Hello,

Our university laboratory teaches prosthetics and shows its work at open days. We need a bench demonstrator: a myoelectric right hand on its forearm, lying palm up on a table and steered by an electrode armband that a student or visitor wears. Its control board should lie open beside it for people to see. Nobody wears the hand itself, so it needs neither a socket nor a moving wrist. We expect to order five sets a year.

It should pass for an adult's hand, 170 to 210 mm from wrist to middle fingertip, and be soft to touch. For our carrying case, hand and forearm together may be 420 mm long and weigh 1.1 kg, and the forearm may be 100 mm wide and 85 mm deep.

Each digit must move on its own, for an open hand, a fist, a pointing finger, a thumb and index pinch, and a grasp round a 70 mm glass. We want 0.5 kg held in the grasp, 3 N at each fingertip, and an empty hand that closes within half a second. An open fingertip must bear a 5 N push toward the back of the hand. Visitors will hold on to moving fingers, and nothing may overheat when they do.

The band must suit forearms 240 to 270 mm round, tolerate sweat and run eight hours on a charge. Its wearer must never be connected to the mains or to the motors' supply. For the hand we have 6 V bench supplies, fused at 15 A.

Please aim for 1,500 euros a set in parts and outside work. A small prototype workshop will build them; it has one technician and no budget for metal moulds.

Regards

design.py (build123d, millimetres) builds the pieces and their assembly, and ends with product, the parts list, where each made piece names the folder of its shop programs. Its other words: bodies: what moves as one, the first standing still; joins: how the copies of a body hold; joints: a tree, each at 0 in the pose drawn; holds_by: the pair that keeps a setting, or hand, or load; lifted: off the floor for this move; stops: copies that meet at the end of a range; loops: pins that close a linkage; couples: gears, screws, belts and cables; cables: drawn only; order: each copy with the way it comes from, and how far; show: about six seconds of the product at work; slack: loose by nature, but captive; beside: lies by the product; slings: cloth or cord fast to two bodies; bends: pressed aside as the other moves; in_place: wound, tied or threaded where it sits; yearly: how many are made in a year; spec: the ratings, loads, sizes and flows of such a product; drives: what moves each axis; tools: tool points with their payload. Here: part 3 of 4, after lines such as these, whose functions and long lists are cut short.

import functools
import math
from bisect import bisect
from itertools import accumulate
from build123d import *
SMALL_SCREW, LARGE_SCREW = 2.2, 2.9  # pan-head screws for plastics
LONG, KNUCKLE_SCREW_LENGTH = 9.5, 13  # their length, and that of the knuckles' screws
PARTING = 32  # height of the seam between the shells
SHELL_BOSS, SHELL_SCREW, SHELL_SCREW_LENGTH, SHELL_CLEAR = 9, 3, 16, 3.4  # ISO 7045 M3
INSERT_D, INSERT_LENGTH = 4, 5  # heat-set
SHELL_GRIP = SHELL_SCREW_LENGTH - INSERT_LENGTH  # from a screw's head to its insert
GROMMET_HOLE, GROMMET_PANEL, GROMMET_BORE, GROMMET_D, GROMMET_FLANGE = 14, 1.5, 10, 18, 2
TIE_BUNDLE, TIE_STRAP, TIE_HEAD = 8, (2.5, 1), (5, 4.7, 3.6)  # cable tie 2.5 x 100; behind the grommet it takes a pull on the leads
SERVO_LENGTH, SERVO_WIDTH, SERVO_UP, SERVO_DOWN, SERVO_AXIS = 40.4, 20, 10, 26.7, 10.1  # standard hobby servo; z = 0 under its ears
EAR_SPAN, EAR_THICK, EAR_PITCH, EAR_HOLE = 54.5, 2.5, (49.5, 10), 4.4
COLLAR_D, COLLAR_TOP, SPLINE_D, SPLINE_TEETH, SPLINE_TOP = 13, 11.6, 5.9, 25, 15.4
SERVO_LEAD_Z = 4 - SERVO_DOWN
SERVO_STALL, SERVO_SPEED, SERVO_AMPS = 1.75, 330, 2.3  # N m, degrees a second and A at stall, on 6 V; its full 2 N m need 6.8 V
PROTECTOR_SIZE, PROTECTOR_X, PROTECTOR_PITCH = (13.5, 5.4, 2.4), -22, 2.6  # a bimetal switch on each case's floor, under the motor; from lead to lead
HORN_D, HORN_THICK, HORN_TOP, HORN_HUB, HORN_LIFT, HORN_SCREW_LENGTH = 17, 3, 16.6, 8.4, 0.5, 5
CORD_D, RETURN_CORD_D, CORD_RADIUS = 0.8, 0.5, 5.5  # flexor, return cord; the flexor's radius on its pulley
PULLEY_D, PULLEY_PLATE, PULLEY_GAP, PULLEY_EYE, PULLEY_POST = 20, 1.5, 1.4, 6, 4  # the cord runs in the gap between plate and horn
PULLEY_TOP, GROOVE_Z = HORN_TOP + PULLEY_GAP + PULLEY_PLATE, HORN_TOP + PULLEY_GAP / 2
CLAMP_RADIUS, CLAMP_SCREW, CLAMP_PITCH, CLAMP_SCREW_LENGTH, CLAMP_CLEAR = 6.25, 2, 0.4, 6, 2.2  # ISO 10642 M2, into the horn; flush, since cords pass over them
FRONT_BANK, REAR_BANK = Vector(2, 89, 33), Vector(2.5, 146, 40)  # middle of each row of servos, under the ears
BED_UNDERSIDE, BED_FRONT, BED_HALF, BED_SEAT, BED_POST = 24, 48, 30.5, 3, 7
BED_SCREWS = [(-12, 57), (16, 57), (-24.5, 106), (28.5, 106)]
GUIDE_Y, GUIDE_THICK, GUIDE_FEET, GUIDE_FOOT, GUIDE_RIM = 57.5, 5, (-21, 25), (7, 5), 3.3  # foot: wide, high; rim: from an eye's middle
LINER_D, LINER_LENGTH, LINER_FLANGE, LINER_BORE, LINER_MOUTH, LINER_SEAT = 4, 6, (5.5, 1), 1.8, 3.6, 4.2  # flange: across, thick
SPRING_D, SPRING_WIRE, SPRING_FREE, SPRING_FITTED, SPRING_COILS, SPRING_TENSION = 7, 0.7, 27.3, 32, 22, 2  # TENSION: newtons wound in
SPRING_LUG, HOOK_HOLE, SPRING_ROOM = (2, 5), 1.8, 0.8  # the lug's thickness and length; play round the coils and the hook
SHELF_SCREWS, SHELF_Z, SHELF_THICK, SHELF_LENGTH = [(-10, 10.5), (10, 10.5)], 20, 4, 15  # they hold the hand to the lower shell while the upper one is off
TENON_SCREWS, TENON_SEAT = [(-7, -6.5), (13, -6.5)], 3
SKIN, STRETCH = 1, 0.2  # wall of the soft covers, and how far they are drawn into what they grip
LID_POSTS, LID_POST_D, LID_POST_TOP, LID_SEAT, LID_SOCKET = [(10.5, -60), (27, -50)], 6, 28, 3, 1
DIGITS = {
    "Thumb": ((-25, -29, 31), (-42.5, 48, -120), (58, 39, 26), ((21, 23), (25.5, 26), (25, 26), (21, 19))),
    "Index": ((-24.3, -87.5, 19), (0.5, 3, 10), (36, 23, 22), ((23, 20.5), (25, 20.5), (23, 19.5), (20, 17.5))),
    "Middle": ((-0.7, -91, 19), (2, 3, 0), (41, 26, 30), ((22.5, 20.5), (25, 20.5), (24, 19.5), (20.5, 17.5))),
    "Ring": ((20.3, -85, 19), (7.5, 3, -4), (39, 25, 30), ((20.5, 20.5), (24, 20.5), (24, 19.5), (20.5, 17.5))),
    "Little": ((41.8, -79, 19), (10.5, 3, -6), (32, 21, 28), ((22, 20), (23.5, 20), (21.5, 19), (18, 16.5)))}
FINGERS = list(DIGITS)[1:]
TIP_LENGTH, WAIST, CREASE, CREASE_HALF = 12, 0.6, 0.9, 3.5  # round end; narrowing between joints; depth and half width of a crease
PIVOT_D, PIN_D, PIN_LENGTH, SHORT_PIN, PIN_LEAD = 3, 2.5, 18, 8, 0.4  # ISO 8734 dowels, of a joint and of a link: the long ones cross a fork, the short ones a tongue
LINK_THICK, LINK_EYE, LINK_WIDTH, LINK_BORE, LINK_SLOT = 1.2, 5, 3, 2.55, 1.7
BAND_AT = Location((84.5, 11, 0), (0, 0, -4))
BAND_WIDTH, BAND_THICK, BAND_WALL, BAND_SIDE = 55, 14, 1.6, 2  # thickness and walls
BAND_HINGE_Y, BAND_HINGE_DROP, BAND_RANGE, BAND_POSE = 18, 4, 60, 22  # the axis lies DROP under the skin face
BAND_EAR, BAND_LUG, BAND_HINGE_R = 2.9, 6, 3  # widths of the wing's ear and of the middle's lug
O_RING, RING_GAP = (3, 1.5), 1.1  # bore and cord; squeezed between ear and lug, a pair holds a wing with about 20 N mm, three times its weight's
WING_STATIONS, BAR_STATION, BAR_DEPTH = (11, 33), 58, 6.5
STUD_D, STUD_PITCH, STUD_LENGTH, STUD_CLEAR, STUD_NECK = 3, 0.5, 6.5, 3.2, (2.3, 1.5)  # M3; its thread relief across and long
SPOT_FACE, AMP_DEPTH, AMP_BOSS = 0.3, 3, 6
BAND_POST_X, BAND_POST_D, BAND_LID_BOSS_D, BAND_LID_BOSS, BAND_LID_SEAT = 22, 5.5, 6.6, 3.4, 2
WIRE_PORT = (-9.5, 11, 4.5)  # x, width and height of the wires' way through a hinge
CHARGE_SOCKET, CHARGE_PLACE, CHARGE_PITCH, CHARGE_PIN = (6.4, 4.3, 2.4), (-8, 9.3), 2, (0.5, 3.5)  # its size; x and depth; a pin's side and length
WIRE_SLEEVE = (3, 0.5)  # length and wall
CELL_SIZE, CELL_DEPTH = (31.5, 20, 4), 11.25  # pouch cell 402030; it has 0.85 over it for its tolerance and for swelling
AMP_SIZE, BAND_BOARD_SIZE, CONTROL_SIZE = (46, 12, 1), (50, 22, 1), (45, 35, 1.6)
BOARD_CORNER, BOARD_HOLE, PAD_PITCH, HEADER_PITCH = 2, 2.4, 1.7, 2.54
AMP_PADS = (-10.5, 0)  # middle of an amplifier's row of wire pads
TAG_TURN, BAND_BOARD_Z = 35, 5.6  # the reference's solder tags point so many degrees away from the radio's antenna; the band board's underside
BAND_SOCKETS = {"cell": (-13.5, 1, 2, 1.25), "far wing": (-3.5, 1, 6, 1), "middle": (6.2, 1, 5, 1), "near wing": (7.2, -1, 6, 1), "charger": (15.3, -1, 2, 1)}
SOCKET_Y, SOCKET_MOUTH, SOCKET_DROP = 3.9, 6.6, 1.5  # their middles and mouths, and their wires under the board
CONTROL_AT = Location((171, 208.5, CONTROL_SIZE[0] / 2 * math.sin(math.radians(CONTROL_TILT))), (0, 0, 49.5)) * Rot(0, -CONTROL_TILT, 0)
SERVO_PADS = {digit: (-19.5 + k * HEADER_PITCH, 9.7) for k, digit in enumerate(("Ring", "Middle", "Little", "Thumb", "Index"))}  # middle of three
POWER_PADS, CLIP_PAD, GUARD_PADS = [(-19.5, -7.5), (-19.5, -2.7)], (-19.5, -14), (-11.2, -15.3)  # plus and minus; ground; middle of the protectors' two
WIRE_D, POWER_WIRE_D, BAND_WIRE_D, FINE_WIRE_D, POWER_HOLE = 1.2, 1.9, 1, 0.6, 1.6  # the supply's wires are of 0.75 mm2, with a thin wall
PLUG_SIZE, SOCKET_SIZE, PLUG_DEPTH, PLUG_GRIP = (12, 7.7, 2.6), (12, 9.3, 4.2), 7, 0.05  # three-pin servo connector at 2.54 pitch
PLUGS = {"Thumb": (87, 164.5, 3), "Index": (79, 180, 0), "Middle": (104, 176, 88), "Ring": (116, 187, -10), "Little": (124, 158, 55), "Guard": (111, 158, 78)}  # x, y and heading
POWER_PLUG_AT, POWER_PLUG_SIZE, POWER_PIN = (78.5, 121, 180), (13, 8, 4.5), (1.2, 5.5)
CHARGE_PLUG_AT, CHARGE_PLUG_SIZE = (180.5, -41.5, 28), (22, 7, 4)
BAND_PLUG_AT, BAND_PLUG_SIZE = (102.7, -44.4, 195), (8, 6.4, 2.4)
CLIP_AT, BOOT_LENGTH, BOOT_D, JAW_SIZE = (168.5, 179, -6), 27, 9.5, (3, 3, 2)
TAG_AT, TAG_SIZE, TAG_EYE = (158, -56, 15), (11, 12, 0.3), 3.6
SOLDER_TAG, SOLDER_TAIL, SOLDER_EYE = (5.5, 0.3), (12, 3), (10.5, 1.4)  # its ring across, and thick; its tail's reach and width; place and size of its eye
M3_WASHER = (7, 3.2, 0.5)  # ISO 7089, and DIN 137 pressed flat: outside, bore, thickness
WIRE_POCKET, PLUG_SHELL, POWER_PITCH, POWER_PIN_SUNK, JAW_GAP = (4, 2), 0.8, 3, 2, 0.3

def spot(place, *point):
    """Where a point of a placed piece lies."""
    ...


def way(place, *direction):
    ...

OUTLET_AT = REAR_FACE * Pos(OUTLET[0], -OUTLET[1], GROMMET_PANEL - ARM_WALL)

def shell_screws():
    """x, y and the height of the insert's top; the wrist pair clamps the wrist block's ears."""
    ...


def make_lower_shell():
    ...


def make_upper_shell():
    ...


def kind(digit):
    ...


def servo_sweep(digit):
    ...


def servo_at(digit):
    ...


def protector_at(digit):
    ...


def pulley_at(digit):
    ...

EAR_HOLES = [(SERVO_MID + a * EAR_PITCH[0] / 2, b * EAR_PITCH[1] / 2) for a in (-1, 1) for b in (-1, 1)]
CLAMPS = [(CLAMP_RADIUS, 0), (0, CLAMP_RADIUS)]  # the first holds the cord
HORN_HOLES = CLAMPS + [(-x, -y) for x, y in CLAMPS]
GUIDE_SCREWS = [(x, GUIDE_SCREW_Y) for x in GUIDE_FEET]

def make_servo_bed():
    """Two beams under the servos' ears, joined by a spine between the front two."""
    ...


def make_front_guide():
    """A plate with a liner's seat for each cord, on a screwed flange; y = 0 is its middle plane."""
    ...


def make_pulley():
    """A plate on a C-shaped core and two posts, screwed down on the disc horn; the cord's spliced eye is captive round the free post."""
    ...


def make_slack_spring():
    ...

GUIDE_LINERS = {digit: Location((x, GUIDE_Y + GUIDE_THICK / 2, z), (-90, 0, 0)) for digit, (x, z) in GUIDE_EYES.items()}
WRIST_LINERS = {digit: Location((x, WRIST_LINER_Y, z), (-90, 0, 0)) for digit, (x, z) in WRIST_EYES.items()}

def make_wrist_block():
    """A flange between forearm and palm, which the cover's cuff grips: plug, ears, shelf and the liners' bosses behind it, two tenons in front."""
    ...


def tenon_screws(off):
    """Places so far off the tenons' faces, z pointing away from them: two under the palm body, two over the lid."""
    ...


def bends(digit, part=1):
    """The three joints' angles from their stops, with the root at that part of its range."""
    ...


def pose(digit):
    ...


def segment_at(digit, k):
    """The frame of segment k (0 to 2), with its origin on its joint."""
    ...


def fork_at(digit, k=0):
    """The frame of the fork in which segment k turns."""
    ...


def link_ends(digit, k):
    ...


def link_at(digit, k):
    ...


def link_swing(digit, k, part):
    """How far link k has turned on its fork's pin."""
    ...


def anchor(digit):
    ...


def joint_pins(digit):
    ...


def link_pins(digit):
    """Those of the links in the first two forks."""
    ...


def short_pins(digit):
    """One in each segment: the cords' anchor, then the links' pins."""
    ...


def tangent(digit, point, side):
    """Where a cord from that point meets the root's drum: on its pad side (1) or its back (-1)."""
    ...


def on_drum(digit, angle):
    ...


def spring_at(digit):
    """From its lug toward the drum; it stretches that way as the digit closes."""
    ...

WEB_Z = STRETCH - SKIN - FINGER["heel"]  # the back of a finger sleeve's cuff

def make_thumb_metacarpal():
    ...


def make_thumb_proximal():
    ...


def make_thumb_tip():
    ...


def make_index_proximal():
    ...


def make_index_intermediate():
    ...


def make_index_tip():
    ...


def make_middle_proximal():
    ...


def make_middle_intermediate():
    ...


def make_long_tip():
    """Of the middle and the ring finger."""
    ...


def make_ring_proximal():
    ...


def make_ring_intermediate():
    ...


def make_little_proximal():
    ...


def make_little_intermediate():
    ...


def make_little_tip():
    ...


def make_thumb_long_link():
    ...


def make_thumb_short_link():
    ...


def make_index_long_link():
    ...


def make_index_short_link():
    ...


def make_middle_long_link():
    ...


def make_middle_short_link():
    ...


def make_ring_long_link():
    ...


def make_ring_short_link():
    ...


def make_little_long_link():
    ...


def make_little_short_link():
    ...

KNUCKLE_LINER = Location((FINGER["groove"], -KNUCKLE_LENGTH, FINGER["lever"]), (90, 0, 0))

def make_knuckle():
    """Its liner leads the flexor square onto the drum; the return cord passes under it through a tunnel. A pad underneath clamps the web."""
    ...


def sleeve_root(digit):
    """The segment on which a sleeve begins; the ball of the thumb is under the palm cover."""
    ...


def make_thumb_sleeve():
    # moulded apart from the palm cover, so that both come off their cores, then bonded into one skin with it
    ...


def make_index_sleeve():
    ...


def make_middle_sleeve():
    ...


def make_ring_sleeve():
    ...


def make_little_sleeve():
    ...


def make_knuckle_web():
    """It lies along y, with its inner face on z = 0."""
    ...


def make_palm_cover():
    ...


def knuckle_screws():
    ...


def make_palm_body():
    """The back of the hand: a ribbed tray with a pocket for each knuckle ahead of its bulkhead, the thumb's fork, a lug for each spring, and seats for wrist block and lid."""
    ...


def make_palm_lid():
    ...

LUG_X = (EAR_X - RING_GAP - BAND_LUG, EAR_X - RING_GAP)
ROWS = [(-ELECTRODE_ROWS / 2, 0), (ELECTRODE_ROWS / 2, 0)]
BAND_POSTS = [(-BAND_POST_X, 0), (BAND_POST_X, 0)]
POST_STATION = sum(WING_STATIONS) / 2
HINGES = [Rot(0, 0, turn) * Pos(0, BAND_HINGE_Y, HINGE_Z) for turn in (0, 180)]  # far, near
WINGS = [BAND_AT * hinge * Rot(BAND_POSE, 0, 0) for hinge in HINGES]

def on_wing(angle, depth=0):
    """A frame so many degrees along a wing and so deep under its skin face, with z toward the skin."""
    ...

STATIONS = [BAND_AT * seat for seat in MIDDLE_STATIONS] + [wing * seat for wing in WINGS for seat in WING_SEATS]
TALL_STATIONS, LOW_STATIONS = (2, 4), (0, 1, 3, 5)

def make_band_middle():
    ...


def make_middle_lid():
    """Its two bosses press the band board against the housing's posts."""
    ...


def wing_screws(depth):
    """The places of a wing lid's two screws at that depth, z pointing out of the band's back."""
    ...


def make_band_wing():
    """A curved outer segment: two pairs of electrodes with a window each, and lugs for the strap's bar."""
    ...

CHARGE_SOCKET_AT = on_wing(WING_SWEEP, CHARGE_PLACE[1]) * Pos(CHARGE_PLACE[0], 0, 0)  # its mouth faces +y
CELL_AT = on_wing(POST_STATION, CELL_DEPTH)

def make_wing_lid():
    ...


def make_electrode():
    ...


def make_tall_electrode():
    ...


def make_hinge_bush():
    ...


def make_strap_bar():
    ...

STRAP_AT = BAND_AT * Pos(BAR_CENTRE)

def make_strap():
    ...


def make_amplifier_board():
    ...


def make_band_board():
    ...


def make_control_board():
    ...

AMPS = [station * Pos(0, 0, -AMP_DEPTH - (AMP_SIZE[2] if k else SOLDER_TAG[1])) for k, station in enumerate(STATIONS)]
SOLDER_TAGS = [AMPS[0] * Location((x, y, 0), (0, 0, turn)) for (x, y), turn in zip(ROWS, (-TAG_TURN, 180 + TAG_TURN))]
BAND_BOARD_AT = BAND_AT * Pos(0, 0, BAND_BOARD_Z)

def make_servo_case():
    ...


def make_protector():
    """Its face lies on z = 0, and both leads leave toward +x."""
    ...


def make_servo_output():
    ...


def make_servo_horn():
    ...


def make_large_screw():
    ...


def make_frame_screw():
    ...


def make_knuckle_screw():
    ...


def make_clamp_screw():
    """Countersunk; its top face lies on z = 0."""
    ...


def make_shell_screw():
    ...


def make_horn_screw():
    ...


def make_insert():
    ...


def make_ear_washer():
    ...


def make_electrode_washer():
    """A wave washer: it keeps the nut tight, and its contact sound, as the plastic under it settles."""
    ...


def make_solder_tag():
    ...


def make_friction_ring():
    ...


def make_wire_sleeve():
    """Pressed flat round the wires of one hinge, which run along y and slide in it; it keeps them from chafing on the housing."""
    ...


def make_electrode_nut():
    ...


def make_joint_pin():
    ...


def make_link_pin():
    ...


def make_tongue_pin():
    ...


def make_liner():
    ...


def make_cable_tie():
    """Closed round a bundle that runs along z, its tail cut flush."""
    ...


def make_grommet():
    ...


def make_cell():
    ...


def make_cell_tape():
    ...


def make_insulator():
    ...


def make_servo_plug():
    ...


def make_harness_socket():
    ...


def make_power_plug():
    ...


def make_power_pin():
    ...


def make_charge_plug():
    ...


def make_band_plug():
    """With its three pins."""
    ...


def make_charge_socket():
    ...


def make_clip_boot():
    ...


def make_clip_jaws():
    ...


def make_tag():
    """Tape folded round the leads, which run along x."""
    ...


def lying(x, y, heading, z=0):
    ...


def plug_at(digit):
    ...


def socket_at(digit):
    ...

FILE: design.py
TIE_AT = OUTLET_AT * Pos(0, 0, -GROMMET_PANEL - GROMMET_FLANGE - TIE_HEAD[1] / 2)
CLIP = lying(*CLIP_AT, BOOT_D / 2)
TAG = lying(*TAG_AT, TAG_EYE / 2 + TAG_SIZE[2])


# ================================================================ cords and wires
SEGMENTS = {"Thumb": ("Thumb metacarpal-1", "Thumb proximal-1", "Thumb tip-1"), "Index": ("Index proximal-1", "Index intermediate-1", "Index tip-1"),
            "Middle": ("Middle proximal-1", "Middle intermediate-1", "Long tip-1"), "Ring": ("Ring proximal-1", "Ring intermediate-1", "Long tip-2"),
            "Little": ("Little proximal-1", "Little intermediate-1", "Little tip-1")}
WING_BODIES = ("far wing", "near wing")


def body(digit, k):
    """The name of the body of segment k."""
    return f"{digit.lower()} {k + 1}" if k >= 0 else "frame"


def cable(d, finish, *runs):
    """runs: a body's name, then its points, and so on."""
    return {"d": d, "finish": finish, "through": [[name, [round(v, 2) for v in Vector(p)]] for name, points in zip(runs[::2], runs[1::2]) for p in points]}


def round_drum(digit, point, side):
    """A cord's way from that point: where it meets the root's drum and lies on it, then where it leaves it for the anchor pin."""
    (radius, angle), lever = kind(digit)["anchor"], kind(digit)["lever"]
    meets, leaves = tangent(digit, point, side), pose(digit)[0] + angle + side * math.degrees(math.acos(lever / radius))
    steps = math.ceil(abs(meets - leaves) / 25)
    *wrap, last = [on_drum(digit, meets + (leaves - meets) * k / steps) for k in range(steps + 1)]
    pin = spot(segment_at(digit, 0), kind(digit)["groove"], anchor(digit).Y, anchor(digit).Z)
    return wrap, [last, pin + (last - pin).normalized() * PIN_D / 2]


def flexor(digit):
    """Braided UHMWPE, 900 N, with an eye spliced in each end: from the pulley's post through its liners to the drum's pin.
    It is set by the horn's teeth and the servo's zero; the servo has 30 degrees to spare, 3 mm of cord."""
    pulley, throat = pulley_at(digit), LINER_FLANGE[1] - LINER_LENGTH / 2
    guide, *ahead = [spot(place, 0, 0, throat) for place in [GUIDE_LINERS[digit], WRIST_LINERS[digit]] + [fork_at(digit) * KNUCKLE_LINER] * (digit in FINGERS)]
    reach = spot(pulley.inverse(), *guide)
    leaves = (math.degrees(math.atan2(reach.Y, reach.X) + math.acos(CORD_RADIUS / math.hypot(reach.X, reach.Y))) + 180) % 360 - 180
    post, core = [spot(pulley, CLAMP_RADIUS, -PULLEY_POST / 2, GROOVE_Z)], spot(pulley * Rot(0, 0, leaves), CORD_RADIUS, 0, GROOVE_Z)
    wrap, end = round_drum(digit, ahead[-1], 1)
    return cable(CORD_D, "white braid", f"{digit.lower()} pulley", post, "frame", taut(core, guide, *ahead, wrap[0]) + wrap[1:], body(digit, 0), end)


def return_cord(digit):
    """Braided UHMWPE, with two spliced eyes: from the spring's hook under the drum to the same pin."""
    hook = [spot(spring_at(digit), 0, 0, SPRING_FITTED - z) for z in (SPRING_D, 0)]
    wrap, end = round_drum(digit, hook[0], -1)
    return cable(RETURN_CORD_D, "white braid", "frame", hook[:1] + taut(hook[1], wrap[0]) + wrap[1:], body(digit, 0), end)


def taut(*points):
    """The same way, with a point just inside each end of every long span, so that it runs straight."""
    points, out = [Vector(p) for p in points], []
    for a, b in zip(points, points[1:]):
        along = (b - a).normalized() * 4
        out += [a, a + along, b - along] if (b - a).length > 14 else [a]
    return out + points[-1:]


def abreast(points, off):
    """A way moved sideways by off, for one wire of a flat lead."""
    points, out, across = [Vector(p) for p in points], [], None
    for k, point in enumerate(points):
        along = (points[min(k + 1, len(points) - 1)] - points[max(k - 1, 0)]).normalized()
        across = along.cross(Vector(0, 0, 1)).normalized() if across is None else (across - along * across.dot(along)).normalized()
        out.append(point + across * off)
    return out


# each servo's lead: from its case to the grommet, its height in the grommet, and on over the table to its plug
LEAD_WAYS = {
    "Thumb": ([(-16.5, 171, 18), (-10, 172.5, 19), (8, 169, 19), (16.5, 169.5, 18.7)], 1.5,
              [(24, 193, 16), (35, 196, 11), (44, 191, 7), (51, 184, 6), (70, 168, 4), (79, 164.5, 2.5)]),
    "Index": ([(-10, 125, 9.5), (-10, 160, 9.5), (-9, 167, 10.5), (-3, 170, 13), (8, 169, 16.5), (16.5, 169.5, 17)], 0,
              [(24, 195, 15), (36, 199, 13), (49, 195, 12), (64, 187, 8), (72, 181, 3)]),
    "Middle": ([(2.5, 121, 16.3), (2.5, 118.6, 13), (2.5, 121, 9.8), (3, 127, 9), (6, 140, 9.5), (14, 158, 10), (16, 165, 11.5), (19, 170, 15)], -1.5,
               [(22, 198, 16), (34, 205, 18), (49, 200, 22), (64, 187, 21), (78, 173, 13), (90, 166, 9), (99, 164.5, 9), (103.3, 168, 7)]),
    "Ring": ([(15, 125, 9.5), (20, 150, 9.5), (21.5, 164, 10), (21, 170, 13)], -3,
             [(25, 191, 12), (38, 194, 15), (52, 196, 18), (67, 189, 15), (86, 180, 11), (95, 185, 10), (108, 188.5, 7)]),
    "Little": ([(22, 170, 19.5)], 3, [(25, 191, 19), (36, 190, 12), (46, 185, 3), (51, 172, 2), (63, 156.5, 2), (77, 149, 2), (98, 145, 2), (114, 148, 2)])}
# the harness, from each socket to above its pads
HARNESS_WAYS = {
    "Thumb": [(108.5, 165.7, 5), (114, 167, 7.5), (122, 170.5, 10), (138, 172.5, 11), (150, 168, 14), (159.5, 178, 16), (158, 191, 18)],
    "Index": [(99, 182, 5), (105, 189, 11), (117, 187, 12), (128, 177, 9), (126, 165, 9), (114, 157.5, 10),
              (103, 162, 13), (102, 176, 15), (114, 183, 16), (136, 183, 13), (152, 197, 15)],
    "Middle": [(105, 200, 6), (106.5, 207, 14), (115, 214.5, 18), (129, 218.5, 18), (138, 213, 16), (145, 205, 14)],
    "Ring": [(139, 184, 4), (143, 189, 10)],
    "Little": [(141, 177, 5), (152, 175, 6), (165, 177.5, 8), (169.5, 189, 12), (162, 197, 14)]}
# the protectors' loop: each with the side of the lead by which it comes in, and its way on from the other; then its twin lead to the plug, and on to the board
GUARD_LOOP = {"Little": (-1, [(17, 147, 12), (9, 145, 12)]), "Middle": (1, [(-4, 145, 12), (-12, 147, 12)]),
              "Thumb": (-1, [(-23, 147, 11), (-26.5, 142, 10), (-25, 125, 8), (-16, 108, 5), (-12, 96, 4.6)]), "Index": (1, [(-4, 92, 4.6), (8, 92, 4.6)]),
              "Ring": (1, [(16, 100, 4.6), (21, 115, 6), (27, 130, 8), (28, 150, 10)])}
GUARD_WAYS = ([(27, 160, 11), (26.5, 167, 12), (24.5, 171, 15)],
              [(27, 190, 16), (33, 198, 19.5), (41, 202, 17), (49, 200.5, 15.5), (58, 190, 14), (67, 177, 13), (72, 162, 9), (80, 151, 5), (92, 148.5, 4), (104, 150.5, 3)],
              [(118, 180, 5), (128, 180.5, 5), (140, 180, 9), (152, 173, 10), (165, 173, 12), (173, 181, 14)])
GUARD_LANE = 2.8  # across the grommet
POWER_WAY = [(88, 121, 2.3), (108, 121, 4), (124.5, 127, 3), (143, 140.5, 3), (147.5, 157, 4), (146, 172, 8), (152, 184, 10)]
CHARGE_WAY = [(107.5, -44.5, 3.5), (112.5, -51, 6), (125, -56.5, 7), (142.5, -59, 5)]
SPARE_WAY = ([(106, -43, 9), (101.5, -46, 25), (97.5, -47.5, 43), (96, -43, 55), (99, -33, 59), (113, -26.5, 55), (139, -28, 38), (163, -42, 15), (168, -51, 4)],
             [(141, -64, 2), (120, -69.5, 1), (110, -65, 1)])


def servo_lead(digit):
    inside, level, outside = LEAD_WAYS[digit]
    case = [spot(servo_at(digit), SERVO_AXIS + x, 0, SERVO_LEAD_Z) for x in (-1, 1)]
    grommet = [spot(OUTLET_AT, 0, -level, z) for z in (-GROMMET_PANEL - GROMMET_FLANGE - TIE_HEAD[1] + 1, -GROMMET_PANEL, GROMMET_FLANGE + 1)]
    plug = [spot(plug_at(digit), x, 0, PLUG_SIZE[2] / 2) for x in (-3, 0)]
    return [cable(WIRE_D, f"{colour} pvc", "frame", abreast(case + inside + grommet + outside + plug, k * WIRE_D)) for k, colour in ((-1, "brown"), (0, "red"), (1, "orange"))]


def onto(board, pad, top, high=6):
    """The last two points of a wire that comes down into a pad."""
    return [spot(board, *pad, top + high), spot(board, *pad, top)]


def harness(digit):
    x, y = SERVO_PADS[digit]
    middle = [spot(socket_at(digit), along, 0, SOCKET_SIZE[2] / 2) for along in (0, -2)] + HARNESS_WAYS[digit]
    return [cable(WIRE_D, f"{colour} pvc", "frame", abreast(middle, k * WIRE_D) + onto(CONTROL_AT, (x, y + row * HEADER_PITCH), CONTROL_SIZE[2]))
            for k, row, colour in ((-1, 1, "black"), (0, -1, "red"), (1, 0, "yellow"))]


def protector_lead(digit, side):
    return [spot(protector_at(digit), PROTECTOR_SIZE[0] / 2 + x, side * PROTECTOR_PITCH / 2, -PROTECTOR_SIZE[2] / 2) for x in (0, 2)]

def guard_leads():
    """The five protectors in a row, on the outer poles of a sixth plug, and its harness."""
    (inside, outside, onward), stops = GUARD_WAYS, [(digit, *entry) for digit, entry in GUARD_LOOP.items()]
    (first, first_side, _), (last, last_side, home) = stops[0], stops[-1]
    ways = [protector_lead(digit, -side) + between_them + protector_lead(*ahead[:2])[::-1] for (digit, side, between_them), ahead in zip(stops, stops[1:])]
    grommet = [spot(OUTLET_AT, GUARD_LANE, 0, z) for z in (-GROMMET_PANEL - GROMMET_FLANGE - TIE_HEAD[1] + 1, -GROMMET_PANEL, GROMMET_FLANGE + 1)]
    for side, start in ((-1, protector_lead(first, first_side)), (1, protector_lead(last, -last_side) + home)):
        plug = [spot(plug_at("Guard"), x, -side * lane, PLUG_SIZE[2] / 2) for x, lane in ((-4, BAND_WIRE_D), (0, HEADER_PITCH))]
        socket = [spot(socket_at("Guard"), x, side * lane, SOCKET_SIZE[2] / 2) for x, lane in ((0, HEADER_PITCH), (-3, BAND_WIRE_D))]
        pad = onto(CONTROL_AT, (GUARD_PADS[0] + side * PAD_PITCH / 2, GUARD_PADS[1]), CONTROL_SIZE[2])
        ways += [start + abreast(inside + grommet + outside, side * BAND_WIRE_D / 2) + plug, socket + abreast(onward, side * BAND_WIRE_D / 2) + pad]
    return [cable(BAND_WIRE_D, "black pvc", "frame", points) for points in ways]


def power_lead():
    start = [spot(lying(*POWER_PLUG_AT), x, 0, POWER_PLUG_SIZE[2] / 2) for x in (0, -3)]
    return [cable(POWER_WIRE_D, f"{colour} pvc", "frame", abreast(start + POWER_WAY, side * POWER_PITCH / 2) + onto(CONTROL_AT, pad, CONTROL_SIZE[2]))
            for side, colour, pad in zip((1, -1), ("red", "black"), POWER_PADS)]


def clip_lead():
    way_in = [spot(CLIP, x, 0, 0) for x in (1, -4)] + [(158, 183, 8), (160, 188, 12)]
    return cable(WIRE_D, "white pvc", "frame", way_in + onto(CONTROL_AT, CLIP_PAD, CONTROL_SIZE[2]))


def through_hinge(wing, lane):
    """From a wing to the middle, so far across from the middle of the hinge's port."""
    x, z = WIRE_PORT[0] + lane, -WIRE_PORT[2] / 2
    return [spot(WINGS[wing], x, BAND_HINGE_R, z - 0.3)], [spot(BAND_AT * HINGES[wing], x, y, z - drop) for y, drop in ((-1, 0), (-BAND_HINGE_DROP, 1))]


def pole(socket, k):
    """The x of a socket's pole k; they count in the order of the lanes of the hinge that it faces."""
    x, side, poles, pitch = BAND_SOCKETS[socket]
    return x + side * (k - (poles - 1) / 2) * pitch


def into_socket(socket, k, before):
    """From the point before, under the band board's edge into pole k. The plugs aren't drawn"""
    x, side = pole(socket, k), BAND_SOCKETS[socket][1]
    edge = (spot(BAND_BOARD_AT.inverse(), *before).X + x) / 2, side * BAND_BOARD_SIZE[1] / 2, -SOCKET_DROP
    return [spot(BAND_BOARD_AT, *edge), *[spot(BAND_BOARD_AT, x, side * y, -SOCKET_DROP) for y in (SOCKET_MOUTH + 1.5, SOCKET_MOUTH)]]


def round_edge(start, k):
    """From under the middle's electrodes over the band board, and round its far edge into pole k."""
    x, edge, high = pole("middle", k), BAND_BOARD_SIZE[1] / 2, BAND_THICK - AMP_DEPTH - AMP_SIZE[2] - BAND_BOARD_Z - FINE_WIRE_D
    first = (x - 3, edge - 4.5 - k * FINE_WIRE_D) if k < 4 else (x, edge / 2)
    turn = [spot(BAND_BOARD_AT, *point) for point in ((*first, high), (x, edge, high - 0.6), (x, edge + 2.2, 0.7))]
    return [start, *turn, *into_socket("middle", k, turn[-1])]


def amplifier_lead(n):
    """Supply, ground and signal, from the underside of the amplifier at station n to the band board."""
    out, wing, outer = [], (n - 2) // 2, n % 2
    for k, colour in enumerate(("red", "black", "white")):
        start = spot(AMPS[n], AMP_PADS[0], AMP_PADS[1] + (k - 1) * PAD_PITCH, -FINE_WIRE_D / 2)
        if wing < 0:
            out.append(cable(FINE_WIRE_D, f"{colour} pvc", "frame", round_edge(start, k)))
        else:
            lane = (1 + 3 * outer + k) * FINE_WIRE_D
            inside = [spot(WINGS[wing] * on_wing(angle, BAND_THICK / 2 - 0.5), WIRE_PORT[0] + lane, 0, 0) for angle in (POST_STATION, WING_STATIONS[0])] * outer
            ear, port = through_hinge(wing, lane)
            out.append(cable(FINE_WIRE_D, f"{colour} pvc", WING_BODIES[wing], [start] + inside + ear, "frame", port + into_socket(WING_BODIES[wing], 3 * outer + k, port[-1])))
    return out


def reference_leads():
    """One from each tag's eye."""
    return [cable(FINE_WIRE_D, "green pvc", "frame", round_edge(spot(tag, SOLDER_EYE[0], 0, -FINE_WIRE_D / 2), k)) for tag, k in zip(SOLDER_TAGS, (4, 3))]


def cell_leads():
    out = []
    for k, colour in enumerate(("red", "black")):
        tab = [spot(WINGS[0] * CELL_AT, -CELL_SIZE[0] / 2 - x, y, CELL_SIZE[2] / 2 + z) for x, y, z in ((0, -4 - 2 * k, 0), (2.8 - k, -7.5 - k, 0), (2 - k, -12, 1.2))]
        ear, port = through_hinge(0, (k - 3.5) * BAND_WIRE_D)
        out.append(cable(BAND_WIRE_D, f"{colour} pvc", "far wing", tab + ear, "frame", port + into_socket("cell", k, port[-1])))
    return out


def socket_leads():
    """From the charging socket's middle pole and one of the outer ones to the band board."""
    out = []
    for k, colour in enumerate(("red", "black")):
        lane = -(3.5 - k) * BAND_WIRE_D
        ear, port = through_hinge(1, lane)
        tail = [spot(WINGS[1] * CHARGE_SOCKET_AT, k * CHARGE_PITCH, -CHARGE_SOCKET[1] - y, 0) for y in (0, 2)]
        inside = [spot(WINGS[1] * on_wing(angle, BAND_THICK / 2 + 1.5), WIRE_PORT[0] + lane + shift, 0, 0) for angle, shift in zip(WING_STATIONS[::-1], (3, 0))]
        out.append(cable(BAND_WIRE_D, f"{colour} pvc", "near wing", tail + inside + ear, "frame", port + into_socket("charger", k, port[-1])))
    return out


def charging_lead():
    """It lies loose beside the band: a pair from the black plug to the red one, and a spare wire whose pole meets nothing in the band."""
    out, red, black = [], lying(*CHARGE_PLUG_AT), lying(*BAND_PLUG_AT)
    for k, colour in enumerate(("black", "red", "red")):
        start = [spot(black, x, (1 - k) * CHARGE_PITCH, BAND_PLUG_SIZE[2] / 2) for x in (0, -2)]
        tag = [spot(TAG, x * TAG_SIZE[0] / 2, (k - 1) * BAND_WIRE_D, 0) for x in (-1, 1)]
        if k < 2:
            rest = abreast(CHARGE_WAY, (0.5 - k) * BAND_WIRE_D) + tag + [spot(red, x, (k - 0.5) * HEADER_PITCH, CHARGE_PLUG_SIZE[2] / 2) for x in (-4, 0)]
        else:
            rest = SPARE_WAY[0] + tag[::-1] + SPARE_WAY[1]
        out.append(cable(BAND_WIRE_D, f"{colour} pvc", "frame", start + rest))
    return out


# ================================================================ assembly
def hinge_side(hinge, side, x):
    """On a band hinge's axis, so far to that side, with z pointing outward."""
    return BAND_AT * hinge * Location((side * x, 0, 0), (0, side * 90, 0))


FRICTION_RINGS = [hinge_side(hinge, side, LUG_X[1] + RING_GAP / 2) for hinge in HINGES for side in (-1, 1)]
HINGE_BUSHES = [place * Pos(0, 0, -RING_GAP / 2) for place in FRICTION_RINGS]
# where each screw's head bears, by what it fastens
LARGE_SCREWS = {"bed": [Pos(x, y, BED_UNDERSIDE + BED_SEAT) for x, y in BED_SCREWS],
                "servos": [servo_at(digit) * Pos(x, y, EAR_THICK + M3_WASHER[2]) for digit in DIGITS for x, y in EAR_HOLES],
                "palm body": tenon_screws(TENON_SEAT)[:2], "palm lid": tenon_screws(TENON_SEAT)[2:],
                "wrist": [Pos(x, y, SHELF_Z + SHELF_THICK) for x, y in SHELF_SCREWS]}
FRAME_SCREWS = {"guide": [Pos(x, y, FRONT_BANK.Z + GUIDE_FOOT[1]) for x, y in GUIDE_SCREWS],
                "palm lid": [Pos(x, y, LID_POST_TOP + LID_SEAT) for x, y in LID_POSTS],
                "hinges": [hinge_side(hinge, side, BAND_WIDTH / 2) for hinge in HINGES for side in (-1, 1)],
                "middle lid": [BAND_AT * Location((x, y, BAND_LID_SEAT), (180, 0, 0)) for x, y in BAND_POSTS],
                "far lid": [WINGS[0] * place for place in wing_screws(BAND_THICK - BAND_LID_SEAT)],
                "near lid": [WINGS[1] * place for place in wing_screws(BAND_THICK - BAND_LID_SEAT)]}
KNUCKLE_HEADS = {"knuckles": knuckle_screws()}
CLAMP_SEATS = [pulley_at(digit) * Pos(x, y, PULLEY_TOP) for digit in DIGITS for x, y in CLAMPS]
STUD_SEATS = [amp * Pos(*row) * Rot(180, 0, 0) for amp in AMPS for row in ROWS]


def copies(piece, places):
    return [place * piece for place in places]


if __name__ == "__main__":
    assembly = Compound(children=[
        make_lower_shell(),  # Lower shell-1
        make_upper_shell(),  # Upper shell-1
        *copies(make_insert(), [Pos(*top) for top in shell_screws()]),  # Insert
        *copies(make_shell_screw(), [Pos(x, y, z + SHELL_GRIP) for x, y, z in shell_screws()]),  # Shell screw
        OUTLET_AT * make_grommet(),  # Grommet-1
        TIE_AT * make_cable_tie(),  # Cable tie-1
        make_servo_bed(),  # Servo bed-1
        Pos(0, GUIDE_Y, 0) * make_front_guide(),  # Front guide-1
        *copies(make_servo_case(), map(servo_at, DIGITS)),  # Servo case
        *copies(make_servo_output(), map(pulley_at, DIGITS)),  # Servo output
        *copies(make_protector(), map(protector_at, DIGITS)),  # Protector
        *copies(make_servo_horn(), map(pulley_at, DIGITS)),  # Servo horn
        *copies(make_horn_screw(), [pulley_at(digit) * Pos(0, 0, HORN_TOP) for digit in DIGITS]),  # Horn screw
        *copies(make_pulley(), map(pulley_at, DIGITS)),  # Pulley
        *copies(make_clamp_screw(), CLAMP_SEATS),  # Clamp screw
        *copies(make_ear_washer(), [head * Pos(0, 0, -M3_WASHER[2]) for head in LARGE_SCREWS["servos"]]),  # Ear washer
        *copies(make_slack_spring(), map(spring_at, DIGITS)),  # Slack spring
        make_wrist_block(),  # Wrist block-1
        *copies(make_liner(), [*GUIDE_LINERS.values(), *WRIST_LINERS.values(), *[fork_at(finger) * KNUCKLE_LINER for finger in FINGERS]]),  # Liner
        make_palm_body(),  # Palm body-1
        make_palm_lid(),  # Palm lid-1
        make_palm_cover(),  # Palm cover-1
        *copies(make_knuckle(), [fork_at(finger) for finger in FINGERS]),  # Knuckle
        *copies(make_knuckle_web(), [fork_at(finger) * Pos(0, 0, WEB_Z) for finger in FINGERS]),  # Knuckle web
        segment_at("Thumb", 0) * make_thumb_metacarpal(),  # Thumb metacarpal-1
        segment_at("Thumb", 1) * make_thumb_proximal(),  # Thumb proximal-1
        segment_at("Thumb", 2) * make_thumb_tip(),  # Thumb tip-1
        segment_at("Thumb", 1) * make_thumb_sleeve(),  # Thumb sleeve-1
        segment_at("Index", 0) * make_index_proximal(),  # Index proximal-1
        segment_at("Index", 1) * make_index_intermediate(),  # Index intermediate-1
        segment_at("Index", 2) * make_index_tip(),  # Index tip-1
        segment_at("Index", 0) * make_index_sleeve(),  # Index sleeve-1
        segment_at("Middle", 0) * make_middle_proximal(),  # Middle proximal-1
        segment_at("Middle", 1) * make_middle_intermediate(),  # Middle intermediate-1
        *copies(make_long_tip(), [segment_at("Middle", 2), segment_at("Ring", 2)]),  # Long tip
        segment_at("Middle", 0) * make_middle_sleeve(),  # Middle sleeve-1
        segment_at("Ring", 0) * make_ring_proximal(),  # Ring proximal-1
        segment_at("Ring", 1) * make_ring_intermediate(),  # Ring intermediate-1
        segment_at("Ring", 0) * make_ring_sleeve(),  # Ring sleeve-1
        segment_at("Little", 0) * make_little_proximal(),  # Little proximal-1
        segment_at("Little", 1) * make_little_intermediate(),  # Little intermediate-1
        segment_at("Little", 2) * make_little_tip(),  # Little tip-1
        segment_at("Little", 0) * make_little_sleeve(),  # Little sleeve-1
        link_at("Thumb", 0) * make_thumb_long_link(),  # Thumb long link-1
        link_at("Thumb", 1) * make_thumb_short_link(),  # Thumb short link-1
        link_at("Index", 0) * make_index_long_link(),  # Index long link-1
        link_at("Index", 1) * make_index_short_link(),  # Index short link-1
        link_at("Middle", 0) * make_middle_long_link(),  # Middle long link-1
        link_at("Middle", 1) * make_middle_short_link(),  # Middle short link-1
        link_at("Ring", 0) * make_ring_long_link(),  # Ring long link-1
        link_at("Ring", 1) * make_ring_short_link(),  # Ring short link-1
        link_at("Little", 0) * make_little_long_link(),  # Little long link-1
        link_at("Little", 1) * make_little_short_link(),  # Little short link-1
        *copies(make_joint_pin(), [place * Location((-PIN_LENGTH / 2, 0, 0), (0, 90, 0)) for digit in DIGITS for place in joint_pins(digit)]),  # Joint pin
        *copies(make_link_pin(), [place * Location((-PIN_LENGTH / 2, 0, 0), (0, 90, 0)) for digit in DIGITS for place in link_pins(digit)]),  # Link pin
        *copies(make_tongue_pin(), [place * Location((-SHORT_PIN / 2, 0, 0), (0, 90, 0)) for digit in DIGITS for place in short_pins(digit)]),  # Tongue pin
        BAND_AT * make_band_middle(),  # Band middle-1
        BAND_AT * make_middle_lid(),  # Middle lid-1
        *copies(make_band_wing(), WINGS),  # Band wing
        *copies(make_wing_lid(), WINGS),  # Wing lid
        *copies(make_friction_ring(), FRICTION_RINGS),  # Friction ring
        *copies(make_hinge_bush(), HINGE_BUSHES),  # Hinge bush
        *copies(make_wire_sleeve(), [BAND_AT * hinge * Pos(WIRE_PORT[0], WIRE_SLEEVE[0] - BAND_HINGE_DROP, -WIRE_PORT[2] / 2) for hinge in HINGES]),  # Wire sleeve
        *copies(make_electrode(), [STATIONS[k] * Pos(*row) for k in LOW_STATIONS for row in ROWS]),  # Electrode
        *copies(make_tall_electrode(), [STATIONS[k] * Pos(*row) for k in TALL_STATIONS for row in ROWS]),  # Tall electrode
        *copies(make_electrode_washer(), STUD_SEATS),  # Electrode washer
        *copies(make_electrode_nut(), [seat * Pos(0, 0, M3_WASHER[2]) for seat in STUD_SEATS]),  # Electrode nut
        *copies(make_solder_tag(), SOLDER_TAGS),  # Solder tag
        *copies(make_amplifier_board(), AMPS[1:]),  # Amplifier board
        BAND_BOARD_AT * make_band_board(),  # Band board-1
        WINGS[0] * CELL_AT * make_cell_tape(),  # Cell tape-1
        WINGS[0] * CELL_AT * make_cell(),  # Cell-1
        WINGS[0] * CELL_AT * Pos(0, 0, CELL_SIZE[2]) * make_insulator(),  # Insulator-1
        *copies(make_strap_bar(), [wing * on_wing(BAR_STATION, BAR_DEPTH) * Location((-BAND_WIDTH / 2, 0, 0), (0, 90, 0)) for wing in WINGS]),  # Strap bar
        STRAP_AT * make_strap(),  # Strap-1
        *copies(make_large_screw(), sum(LARGE_SCREWS.values(), [])),  # Large screw
        *copies(make_frame_screw(), sum(FRAME_SCREWS.values(), [])),  # Frame screw
        *copies(make_knuckle_screw(), KNUCKLE_HEADS["knuckles"]),  # Knuckle screw
        CONTROL_AT * make_control_board(),  # Control board-1
        *copies(make_servo_plug(), map(plug_at, PLUGS)),  # Servo plug
        *copies(make_harness_socket(), map(socket_at, PLUGS)),  # Harness socket
        lying(*POWER_PLUG_AT) * make_power_plug(),  # Power plug-1
        *copies(make_power_pin(), [lying(*POWER_PLUG_AT) * Location((POWER_PLUG_SIZE[0] - POWER_PIN_SUNK, side * POWER_PITCH / 2, POWER_PLUG_SIZE[2] / 2), (0, 90, 0))
                                   for side in (-1, 1)]),  # Power pin
        lying(*CHARGE_PLUG_AT) * make_charge_plug(),  # Charge plug-1
        lying(*BAND_PLUG_AT) * make_band_plug(),  # Band plug-1
        WINGS[1] * CHARGE_SOCKET_AT * make_charge_socket(),  # Charge socket-1
        CLIP * make_clip_boot(),  # Clip boot-1
        CLIP * make_clip_jaws(),  # Clip jaws-1
        TAG * make_tag(),  # Tag-1
    ])


# ================================================================ product
def named(piece, numbers):
    return [f"{piece}-{n + 1}" for n in numbers]


def screws(piece, table, use):
    """The copies of a screw that serve one use."""
    first = sum(len(places) for places in list(table.values())[:list(table).index(use)])
    return named(piece, range(first, first + len(table[use])))


def put(names, place=Location(), direction=(0, 0, 1), travel=80):
    return {"put": names, "from": [round(v, 4) for v in way(place, *direction)], "travel": travel}


def driven(piece, table, use, travel=40):
    """One step for each direction in which these screws are driven."""
    steps = {}
    for name, place in zip(screws(piece, table, use), table[use]):
        step = put([], place, travel=travel)
        steps.setdefault(tuple(step["from"]), step)["put"].append(name)
    return list(steps.values())


def joint_name(digit, k):
    return f"{digit.lower()} {(('base', 'MCP', 'IP') if digit == 'Thumb' else ('MCP', 'PIP', 'DIP'))[k]}"


def servo_name(digit):
    return f"{digit.lower()} servo"


def link_name(digit, k):
    return f"{digit} {('long', 'short')[k]} link"


def hinge(name, on, moves, place, axis, ends, drawn):
    """ends and drawn: the angles at the ends of its range, and as it stands."""
    return {"name": name, "type": "hinge", "on": on, "moves": moves, "at": list(place.position), "axis": list(way(place, *axis)),
            "range": [round(end - drawn, 2) for end in ends]}


def digit_joints(digit):
    """Its three joints, each link's pin in its fork, and its servo."""
    part, sweep = kind(digit)["pose"], servo_sweep(digit)
    return [*[hinge(joint_name(digit, k), body(digit, k - 1), body(digit, k), segment_at(digit, k), (1, 0, 0), (0, bends(digit)[k]), pose(digit)[k]) for k in range(3)],
            *[hinge(f"{link_name(digit, k).lower()} pin", body(digit, k - 1), link_name(digit, k).lower(), link_at(digit, k) * Pos(0, 0, LINK_THICK / 2), (0, 0, 1),
                    [link_swing(digit, k, end) for end in (0, 1)], link_swing(digit, k, part)) for k in range(2)],
            hinge(servo_name(digit), "frame", f"{digit.lower()} pulley", servo_at(digit), (0, 0, 1), (0, sweep), part * sweep)]


def fingertip(digit):
    _, _, lengths, sizes = DIGITS[digit]
    return spot(segment_at(digit, 2), 0, lengths[2] - TIP_LENGTH / 2, sizes[3][1] / 2 - 2 * SKIN)


def fork_pin_names(digit, k):
    n = list(DIGITS).index(digit)
    return named("Joint pin", [3 * n + k]) + named("Link pin", [2 * n + k]) * (k < 2)


def tongue_pin_name(digit, k):
    return f"Tongue pin-{3 * list(DIGITS).index(digit) + k + 1}"


def carriers(digit):
    """The piece in whose fork each of a digit's segments turns."""
    return ["Palm body-1" if digit == "Thumb" else f"Knuckle-{FINGERS.index(digit) + 1}", *SEGMENTS[digit][:2]]


def knuckle_liner(finger):
    return f"Liner-{2 * len(DIGITS) + FINGERS.index(finger) + 1}"


def web_name(finger):
    return f"Knuckle web-{FINGERS.index(finger) + 1}"


def segment_pieces(digit, k):
    return [SEGMENTS[digit][k], tongue_pin_name(digit, k)] + fork_pin_names(digit, k + 1) * (k < 2) + [f"{digit} sleeve-1"] * (k == sleeve_root(digit))


def pinning(digit, k):
    return put(fork_pin_names(digit, k), segment_at(digit, k), (1, 0, 0), 30)


def linking(digit):
    """From the tip inward: each link is pinned in its tongue, and the next segment slides over it."""
    steps, lengths = [{"put": [SEGMENTS[digit][2]]}], DIGITS[digit][2]
    for k in (1, 0):
        frame = segment_at(digit, k)
        steps += [put([f"{link_name(digit, k)}-1"], frame, (0, 0, 1), 15), put([tongue_pin_name(digit, k + 1)], frame, (1, 0, 0), 20),
                  put([SEGMENTS[digit][k]], frame, (0, -1, 0), lengths[k] + 20), pinning(digit, k + 1)]
    return steps + [put([tongue_pin_name(digit, 0)], segment_at(digit, 0), (1, 0, 0), 25)]


def springing(digit):
    """A finger's is slid through the bulkhead onto its lug; the thumb's is let down past the fork, and slid back."""
    moves = [(0, 0, 0.6 * SPRING_LUG[1]), (-20, PARTING, 4)] if digit == "Thumb" else [(0, 0, 1.5 * SPRING_FITTED), (0, PARTING, 0)]
    return {"put": [f"Slack spring-{list(DIGITS).index(digit) + 1}"], "path": [[round(v, 2) for v in way(spring_at(digit), *move)] for move in moves]}


def sleeving(digit):
    return {"put": [f"{digit} sleeve-1"], "in_place": "opened"}


def station_pieces(k):
    """A station's electrodes, its board or tags, its washers and its nuts."""
    piece, place = ("Tall electrode", TALL_STATIONS.index(k)) if k in TALL_STATIONS else ("Electrode", LOW_STATIONS.index(k))
    return [named(piece, (2 * place, 2 * place + 1)), [f"Amplifier board-{k}"] if k else named("Solder tag", (0, 1)),
            *[named(piece, (2 * k, 2 * k + 1)) for piece in ("Electrode washer", "Electrode nut")]]


def electrodes(stations):
    """The electrodes come from the skin side, the rest from behind."""
    return [put(names, STATIONS[k], (0, 0, -1 if n else 1), 20 if n else 12) for k in stations for n, names in enumerate(station_pieces(k))]


def wing_pieces(k):
    return ([f"Band wing-{k + 1}", f"Wing lid-{k + 1}", f"Strap bar-{k + 1}"] + sum(station_pieces(2 + 2 * k) + station_pieces(3 + 2 * k), [])
            + screws("Frame screw", FRAME_SCREWS, ("far lid", "near lid")[k]) + [["Cell tape-1", "Cell-1", "Insulator-1"], ["Charge socket-1"]][k])


def wing_steps(k):
    back = WINGS[k] * on_wing(POST_STATION)
    cell = {"group": "lid with cell", "steps": [{"put": ["Wing lid-1"]}, *[put([name], back, travel=15) for name in ("Cell tape-1", "Cell-1", "Insulator-1")]]}
    own = (cell, put(["Charge socket-1"], WINGS[1] * CHARGE_SOCKET_AT, (0, 1, 0), 15))[k]
    return ([{"put": [f"Band wing-{k + 1}"]}] + electrodes((2 + 2 * k, 3 + 2 * k)) + [own, put([("@lid with cell", "Wing lid-2")[k]], back, (0, 0, -1), 20)]
            + driven("Frame screw", FRAME_SCREWS, ("far lid", "near lid")[k]) + [put([f"Strap bar-{k + 1}"], WINGS[k], (1, 0, 0), 60)])


def made(name, material, finish, **more):
    return {name: {"folder": name.lower().replace(" ", "_"), "material": material, "finish": finish, **more}}


def bought(name, material, finish, grams, **more):
    return {"bought": name, "material": material, "finish": finish, "grams": grams, **more}


def show_grip(seconds, **parts):
    return {"move": {servo_name(digit): int(servo_sweep(digit) * (parts.get(digit, kind(digit)["pose"]) - kind(digit)["pose"])) for digit in DIGITS}, "seconds": seconds}


IVORY, WHITE, FLESH, LATEX = "#d9d3a8 plastic", "#ece8d8 plastic", "#d8b48a rubber", "#c2ab6c rubber"
SERVO = "hobby servo standard 60 g, digital, 180 deg, 2 N m"
FILAMENT = ["Servo bed", "Front guide", "Band middle", "Middle lid", "Band wing", "Wing lid"]
SINTERED = ["Wrist block", "Palm body", "Palm lid", "Knuckle", *dict.fromkeys(name[:-2] for names in SEGMENTS.values() for name in names)]
ALL = range(len(DIGITS))

product = {
    "name": "Myoelectric hand and forearm with electrode armband",
    "yearly": 5,
    "pieces": {
        **made("Lower shell", "PA12", IVORY), **made("Upper shell", "PA12", IVORY),
        **{key: value for name in FILAMENT for key, value in made(name, "ABS", WHITE).items()},
        **{key: value for name in SINTERED for key, value in made(name, "PA12", WHITE).items()},
        **{key: value for digit in DIGITS for key, value in made(f"{digit} sleeve", "silicone", FLESH if digit == "Thumb" else LATEX).items()},
        **made("Palm cover", "silicone", FLESH), **made("Knuckle web", "silicone", LATEX),
        **made("Pulley", "aluminium 6061-T6", "aluminium"),
        **made("Slack spring", "spring steel", "oiled steel"),
        **{key: value for digit in DIGITS for k in range(2) for key, value in made(link_name(digit, k), "stainless steel 304", "stainless steel").items()},
        **{key: value for name in ("Electrode", "Tall electrode") for key, value in made(
            name, "stainless steel 316", "#8c8c8a stainless steel",
            threads=[{"male": True, "d": STUD_D, "pitch": STUD_PITCH, "from": [0, 0, -STUD_NECK[1]], "to": [0, 0, -STUD_LENGTH]}]).items()},
        **made("Hinge bush", "stainless steel 304", "stainless steel"),
        **made("Strap bar", "stainless steel 303", "stainless steel"),
        **made("Strap", "fabric", "black fabric"),
        **made("Amplifier board", "FR4", "green"), **made("Band board", "FR4", "green"), **made("Control board", "FR4", "green"),
        "Servo case": bought(SERVO, "pa6, glass-filled", "black plastic", 58.8),
        "Servo output": bought(SERVO, "brass", "brass", 1.2,
                               threads=[{"male": False, "d": SHELL_SCREW, "pitch": 0.5, "from": [0, 0, SPLINE_TOP], "to": [0, 0, SPLINE_TOP - HORN_SCREW_LENGTH]}]),
        "Servo horn": bought("aluminium disc horn 17 mm, 25 teeth, four M2 holes", "aluminium", "aluminium", 1.7,
                             threads=[{"male": False, "d": CLAMP_SCREW, "pitch": CLAMP_PITCH, "from": [x, y, HORN_TOP], "to": [x, y, HORN_TOP - HORN_THICK]} for x, y in HORN_HOLES]),
        "Protector": bought("bimetal thermal protector TB02, 70 C, opens when hot, 2 A", "pbt", "white plastic", 0.5),
        "Horn screw": {"bought": f"ISO7045 M3x{HORN_SCREW_LENGTH}"},  # it and the clamp screws are locked with varnish
        "Shell screw": {"bought": f"ISO7045 M3x{SHELL_SCREW_LENGTH}"},
        "Insert": {"bought": f"INSERT M3x{INSERT_LENGTH}"},
        "Large screw": {"bought": f"TAPPING {LARGE_SCREW}x{LONG}"},
        "Frame screw": {"bought": f"TAPPING {SMALL_SCREW}x{LONG}"},

        "Knuckle screw": {"bought": f"TAPPING {SMALL_SCREW}x{KNUCKLE_SCREW_LENGTH}"},
        "Ear washer": {"bought": "ISO7089 M3"},
        "Clamp screw": {"bought": f"ISO10642 M{CLAMP_SCREW}x{CLAMP_SCREW_LENGTH}"},
        "Friction ring": {"bought": f"ORING {O_RING[0]}x{O_RING[1]}"},
        "Wire sleeve": bought("heat-shrink sleeve 9.5 mm", "polyolefin", "black rubber", 0.04, flexible=True),
        "Solder tag": bought("solder tag M3, straight", "brass, tinned", "tin", 0.1),
        "Electrode washer": {"bought": "DIN137 M3", "material": "stainless steel"},
        "Electrode nut": {"bought": "ISO4035 M3", "material": "stainless steel"},
        **{name: bought(f"hardened dowel pin {d} m6 x {length}, steel, ISO 8734", "hardened steel, 60 HRC", "ground steel", grams)
           for name, d, length, grams in (("Joint pin", PIVOT_D, PIN_LENGTH, 1), ("Link pin", PIN_D, PIN_LENGTH, 0.69), ("Tongue pin", PIN_D, SHORT_PIN, 0.3))},
        "Liner": bought("flanged ceramic thread-guide eyelet 4 x 1.8 x 6, polished", "alumina ceramic", "#e8c8c8 ceramic", 0.23),
        "Cable tie": bought("cable tie 2.5 x 100, nylon, 80 N", "pa66", "natural white nylon", 0.3, flexible=True),
        "Grommet": bought("rubber grommet for a 14 mm hole, 14 x 10, 1.5 mm panel", "rubber", "black rubber", 1.06, flexible=True),
        "Cell": bought("lithium polymer pouch cell 402030, 3.7 V, 200 mAh, with protection board and plug", "foil pouch, lithium polymer", "silver foil", 5.3),
        "Cell tape": bought("double-sided foam tape 28 x 12 x 0.8", "polyethylene foam", "white foam", 0.03),
        "Insulator": bought("self-adhesive fish-paper insulator 36 x 25 x 0.25", "vulcanised fibre paper", "#3c6c58 paper", 0.2),
        "Servo plug": bought("servo plug, 3 poles, 2.54 mm, keyed, 3 A", "pa6", "black plastic", 0.4),
        "Harness socket": bought("servo socket, 3 poles, 2.54 mm, keyed, 3 A", "pa6", "black plastic", 0.5),
        "Power plug": bought("polarised battery plug, 2 poles, 15 A", "pa6", "#a02018 plastic", 0.6),
        "Power pin": bought("polarised battery plug, 2 poles, 15 A", "brass", "nickel", 0.07),
        "Charge plug": bought("JST RCY plug, 2 poles, 3 A", "pa6", "#b82018 plastic", 0.7),
        "Band plug": bought("pin plug, 3 poles, 2 mm, 1 A", "pa6", "black plastic", 0.2),
        "Charge socket": bought("socket strip, 3 poles, 2 mm, 1 A", "pa6", "black plastic", 0.1),
        "Clip boot": bought("miniature test clip in a soft boot, 30 mm, 3 A", "soft pvc", "white plastic", 1.2),
        "Clip jaws": bought("miniature test clip in a soft boot, 30 mm, 3 A", "mild steel, nickel-plated", "nickel", 0.9),
        "Tag": bought("cable flag of PVC tape", "pvc", "#c8c010 plastic", 0.1)},
    "bodies": {
        "frame": ["Lower shell-1"],
        **{body(digit, k): segment_pieces(digit, k) for digit in DIGITS for k in range(3)},
        **{link_name(digit, k).lower(): [f"{link_name(digit, k)}-1"] for digit in DIGITS for k in range(2)},
        **{f"{digit.lower()} pulley": [f"{piece}-{n + 1}" for piece in ("Servo output", "Servo horn", "Horn screw", "Pulley")]
           + named("Clamp screw", (2 * n, 2 * n + 1)) for n, digit in enumerate(DIGITS)},
        **{wing: wing_pieces(k) for k, wing in enumerate(WING_BODIES)},
        "strap": ["Strap-1"]},
    "joins": [*[[pin, fork, "press"] for digit in DIGITS for k, fork in enumerate(carriers(digit)) for pin in fork_pin_names(digit, k)],
              *[[tongue_pin_name(digit, k), segment, "press"] for digit in DIGITS for k, segment in enumerate(SEGMENTS[digit])],
              *[[f"Liner-{k * len(DIGITS) + n + 1}", seat, "glue"] for k, seat in enumerate(("Front guide-1", "Wrist block-1")) for n in ALL],
              *[[knuckle_liner(finger), carriers(finger)[0], "glue"] for finger in FINGERS],
              *[[f"Protector-{n + 1}", f"Servo case-{n + 1}", "glue"] for n in ALL],  # with heat-conducting epoxy
              ["Palm cover-1", "Wrist block-1", "press"],  # stretched on
              *[[f"{digit} sleeve-1", SEGMENTS[digit][sleeve_root(digit)], "press"] for digit in DIGITS],  # stretched on
              *[[web_name(finger), carriers(finger)[0], "press"] for finger in FINGERS],
              # with silicone adhesive
              ["Thumb sleeve-1", "Palm cover-1", "glue"], *[[web_name(finger), f"{finger} sleeve-1", "glue"] for finger in FINGERS],
              *[[insert, "Lower shell-1", "press"] for insert in named("Insert", range(4))],  # knurled, and melted in
              *[[f"Strap bar-{n}", f"Band wing-{n}", "glue"] for n in (1, 2)],
              ["Cell tape-1", "Wing lid-1", "glue"], ["Cell-1", "Cell tape-1", "glue"], ["Charge socket-1", "Band wing-2", "glue"],
              ["Insulator-1", "Cell-1", "glue"],
              *[[f"Wire sleeve-{n}", "Band middle-1", "glue"] for n in (1, 2)],
              *[[f"Power pin-{n}", "Power plug-1", "press"] for n in (1, 2)],  # moulded in by their maker
              *[[f"Servo plug-{n + 1}", f"Harness socket-{n + 1}", "press"] for n in range(len(PLUGS))]],  # plugged by hand, and held by the contacts
    "joints": [
        *[joint for digit in DIGITS for joint in digit_joints(digit)],
        *[{**hinge(f"{wing} hinge", "frame", wing, WINGS[k], (1, 0, 0), (0, BAND_RANGE), BAND_POSE),
           "lifted": True, "holds_by": [f"Friction ring-{2 * k + 1}", f"Band wing-{k + 1}"]} for k, wing in enumerate(WING_BODIES)],
        {"name": "strap eye", "type": "hinge", "on": "far wing", "moves": "strap", "at": list(STRAP_AT.position), "axis": list(way(STRAP_AT, 1, 0, 0)), "slack": True}],
    "stops": [{"joint": f"{wing} hinge", "at": at, "between": [f"Band wing-{k + 1}", "Band middle-1"]}
              for k, wing in enumerate(WING_BODIES) for at in (-BAND_POSE, BAND_RANGE - BAND_POSE)],
    "loops": [{"between": [link_name(digit, k).lower(), body(digit, k + 1)], "at": list(link_ends(digit, k)[1]), "axis": list(way(segment_at(digit, k), 1, 0, 0))}
              for digit in DIGITS for k in range(2)],
    # an empty digit comes to rest on the palm or on its neighbours before its range ends
    "couples": [{"follows": joint_name(digit, 0), "drive": servo_name(digit), "ratio": CORD_RADIUS / kind(digit)["lever"], "cable": True} for digit in DIGITS],
    # 3 N at a fingertip take 20 to 62 N of cord, and at most 0.43 N m of the servo's 0.58 with spring and liners; that draws 0.15 A from the supply.
    # The shunts read this mean current. Half a second after a servo is blocked, the controller backs it off to 0.25 A: its rated torque, and 1.5 W of heat
    # All five then warm the vented shell by 16 K, and each case by 22 K more. Should the firmware fail, the first case to reach 70 C opens its protector and cuts the servo rail.
    "drives": [{"joint": servo_name(digit), "by": [f"Servo case-{n + 1}", f"Servo output-{n + 1}"],
                "rated": round(SERVO_STALL / 3, 2), "peak": SERVO_STALL, "speed": SERVO_SPEED} for n, digit in enumerate(DIGITS)],
    # half a kilogram in the grasp, 3 N at each fingertip
    "tools": [{"on": "Palm lid-1", "at": [10, -60, 70], "payload_kg": 0.5},
              *[{"on": SEGMENTS[digit][2], "at": list(fingertip(digit)), "payload_kg": 0.3} for digit in DIGITS]],
    "slings": [["Palm cover-1", "frame", body("Thumb", 1)], *[[f"{digit} sleeve-1", body(digit, sleeve_root(digit)), body(digit, 2)] for digit in DIGITS],
               *[[web_name(finger), "frame", body(finger, 0)] for finger in FINGERS]],
    "bends": [*[["Palm cover-1", name] for finger in FINGERS for name in (SEGMENTS[finger][0], f"{finger} sleeve-1")],
              *[["Palm cover-1", name] for name in (SEGMENTS["Thumb"][0], *fork_pin_names("Thumb", 1))],
              *[[f"{finger} sleeve-1", name] for finger in FINGERS for name in (carriers(finger)[0], *segment_pieces(finger, 1))]],
    # Rails: 6 V from a five-cell pack or a bench supply with a 15 A fuse of its own, by the red power plug and 0.75 mm2 wire to the control board's 12 A fuse.
    #   Servo rail, 6 V, 5 x 2.3 A at stall: behind a MOSFET, whose gate is fed through the stop switch and, by the guard lead, the five protectors in series.
    #   Each servo has a fuse of its own, and a shunt by which the controller reads its current; a harness lead and a servo lead reach it, and its driver and potentiometer are inside it.
    #   Logic rail, 3.3 V, 50 mA: regulator on the control board, for its controller and radio; the white clip is its ground.
    #   Band, on a supply of its own: 3.7 V cell with its protection, on a plug. A changeover switch gives both its poles either to the band or to the charger
    #   (100 mA from 5 V by the tagged lead, which plugs in only while the band is off the arm). Its board is varnished.
    #   Its 3 V rail, 14 mA for 14 hours, feeds controller, radio and, by three wires each, the five amplifiers; the sixth pair of electrodes is their reference.
    #   Each of the twelve electrodes lies behind 100 k, and no lead from one leaves the band.
    "cables": [*[cord(digit) for digit in DIGITS for cord in (flexor, return_cord)],
               *[wire for digit in DIGITS for wire in servo_lead(digit) + harness(digit)],
               *guard_leads(), *power_lead(), clip_lead(), *[wire for n in range(1, len(AMPS)) for wire in amplifier_lead(n)],
               *reference_leads(), *cell_leads(), *socket_leads(), *charging_lead()],
    "order": [
        {"put": ["Lower shell-1"]}, put(named("Insert", range(4))), put(["Grommet-1"], direction=(0, 1, 0), travel=15),
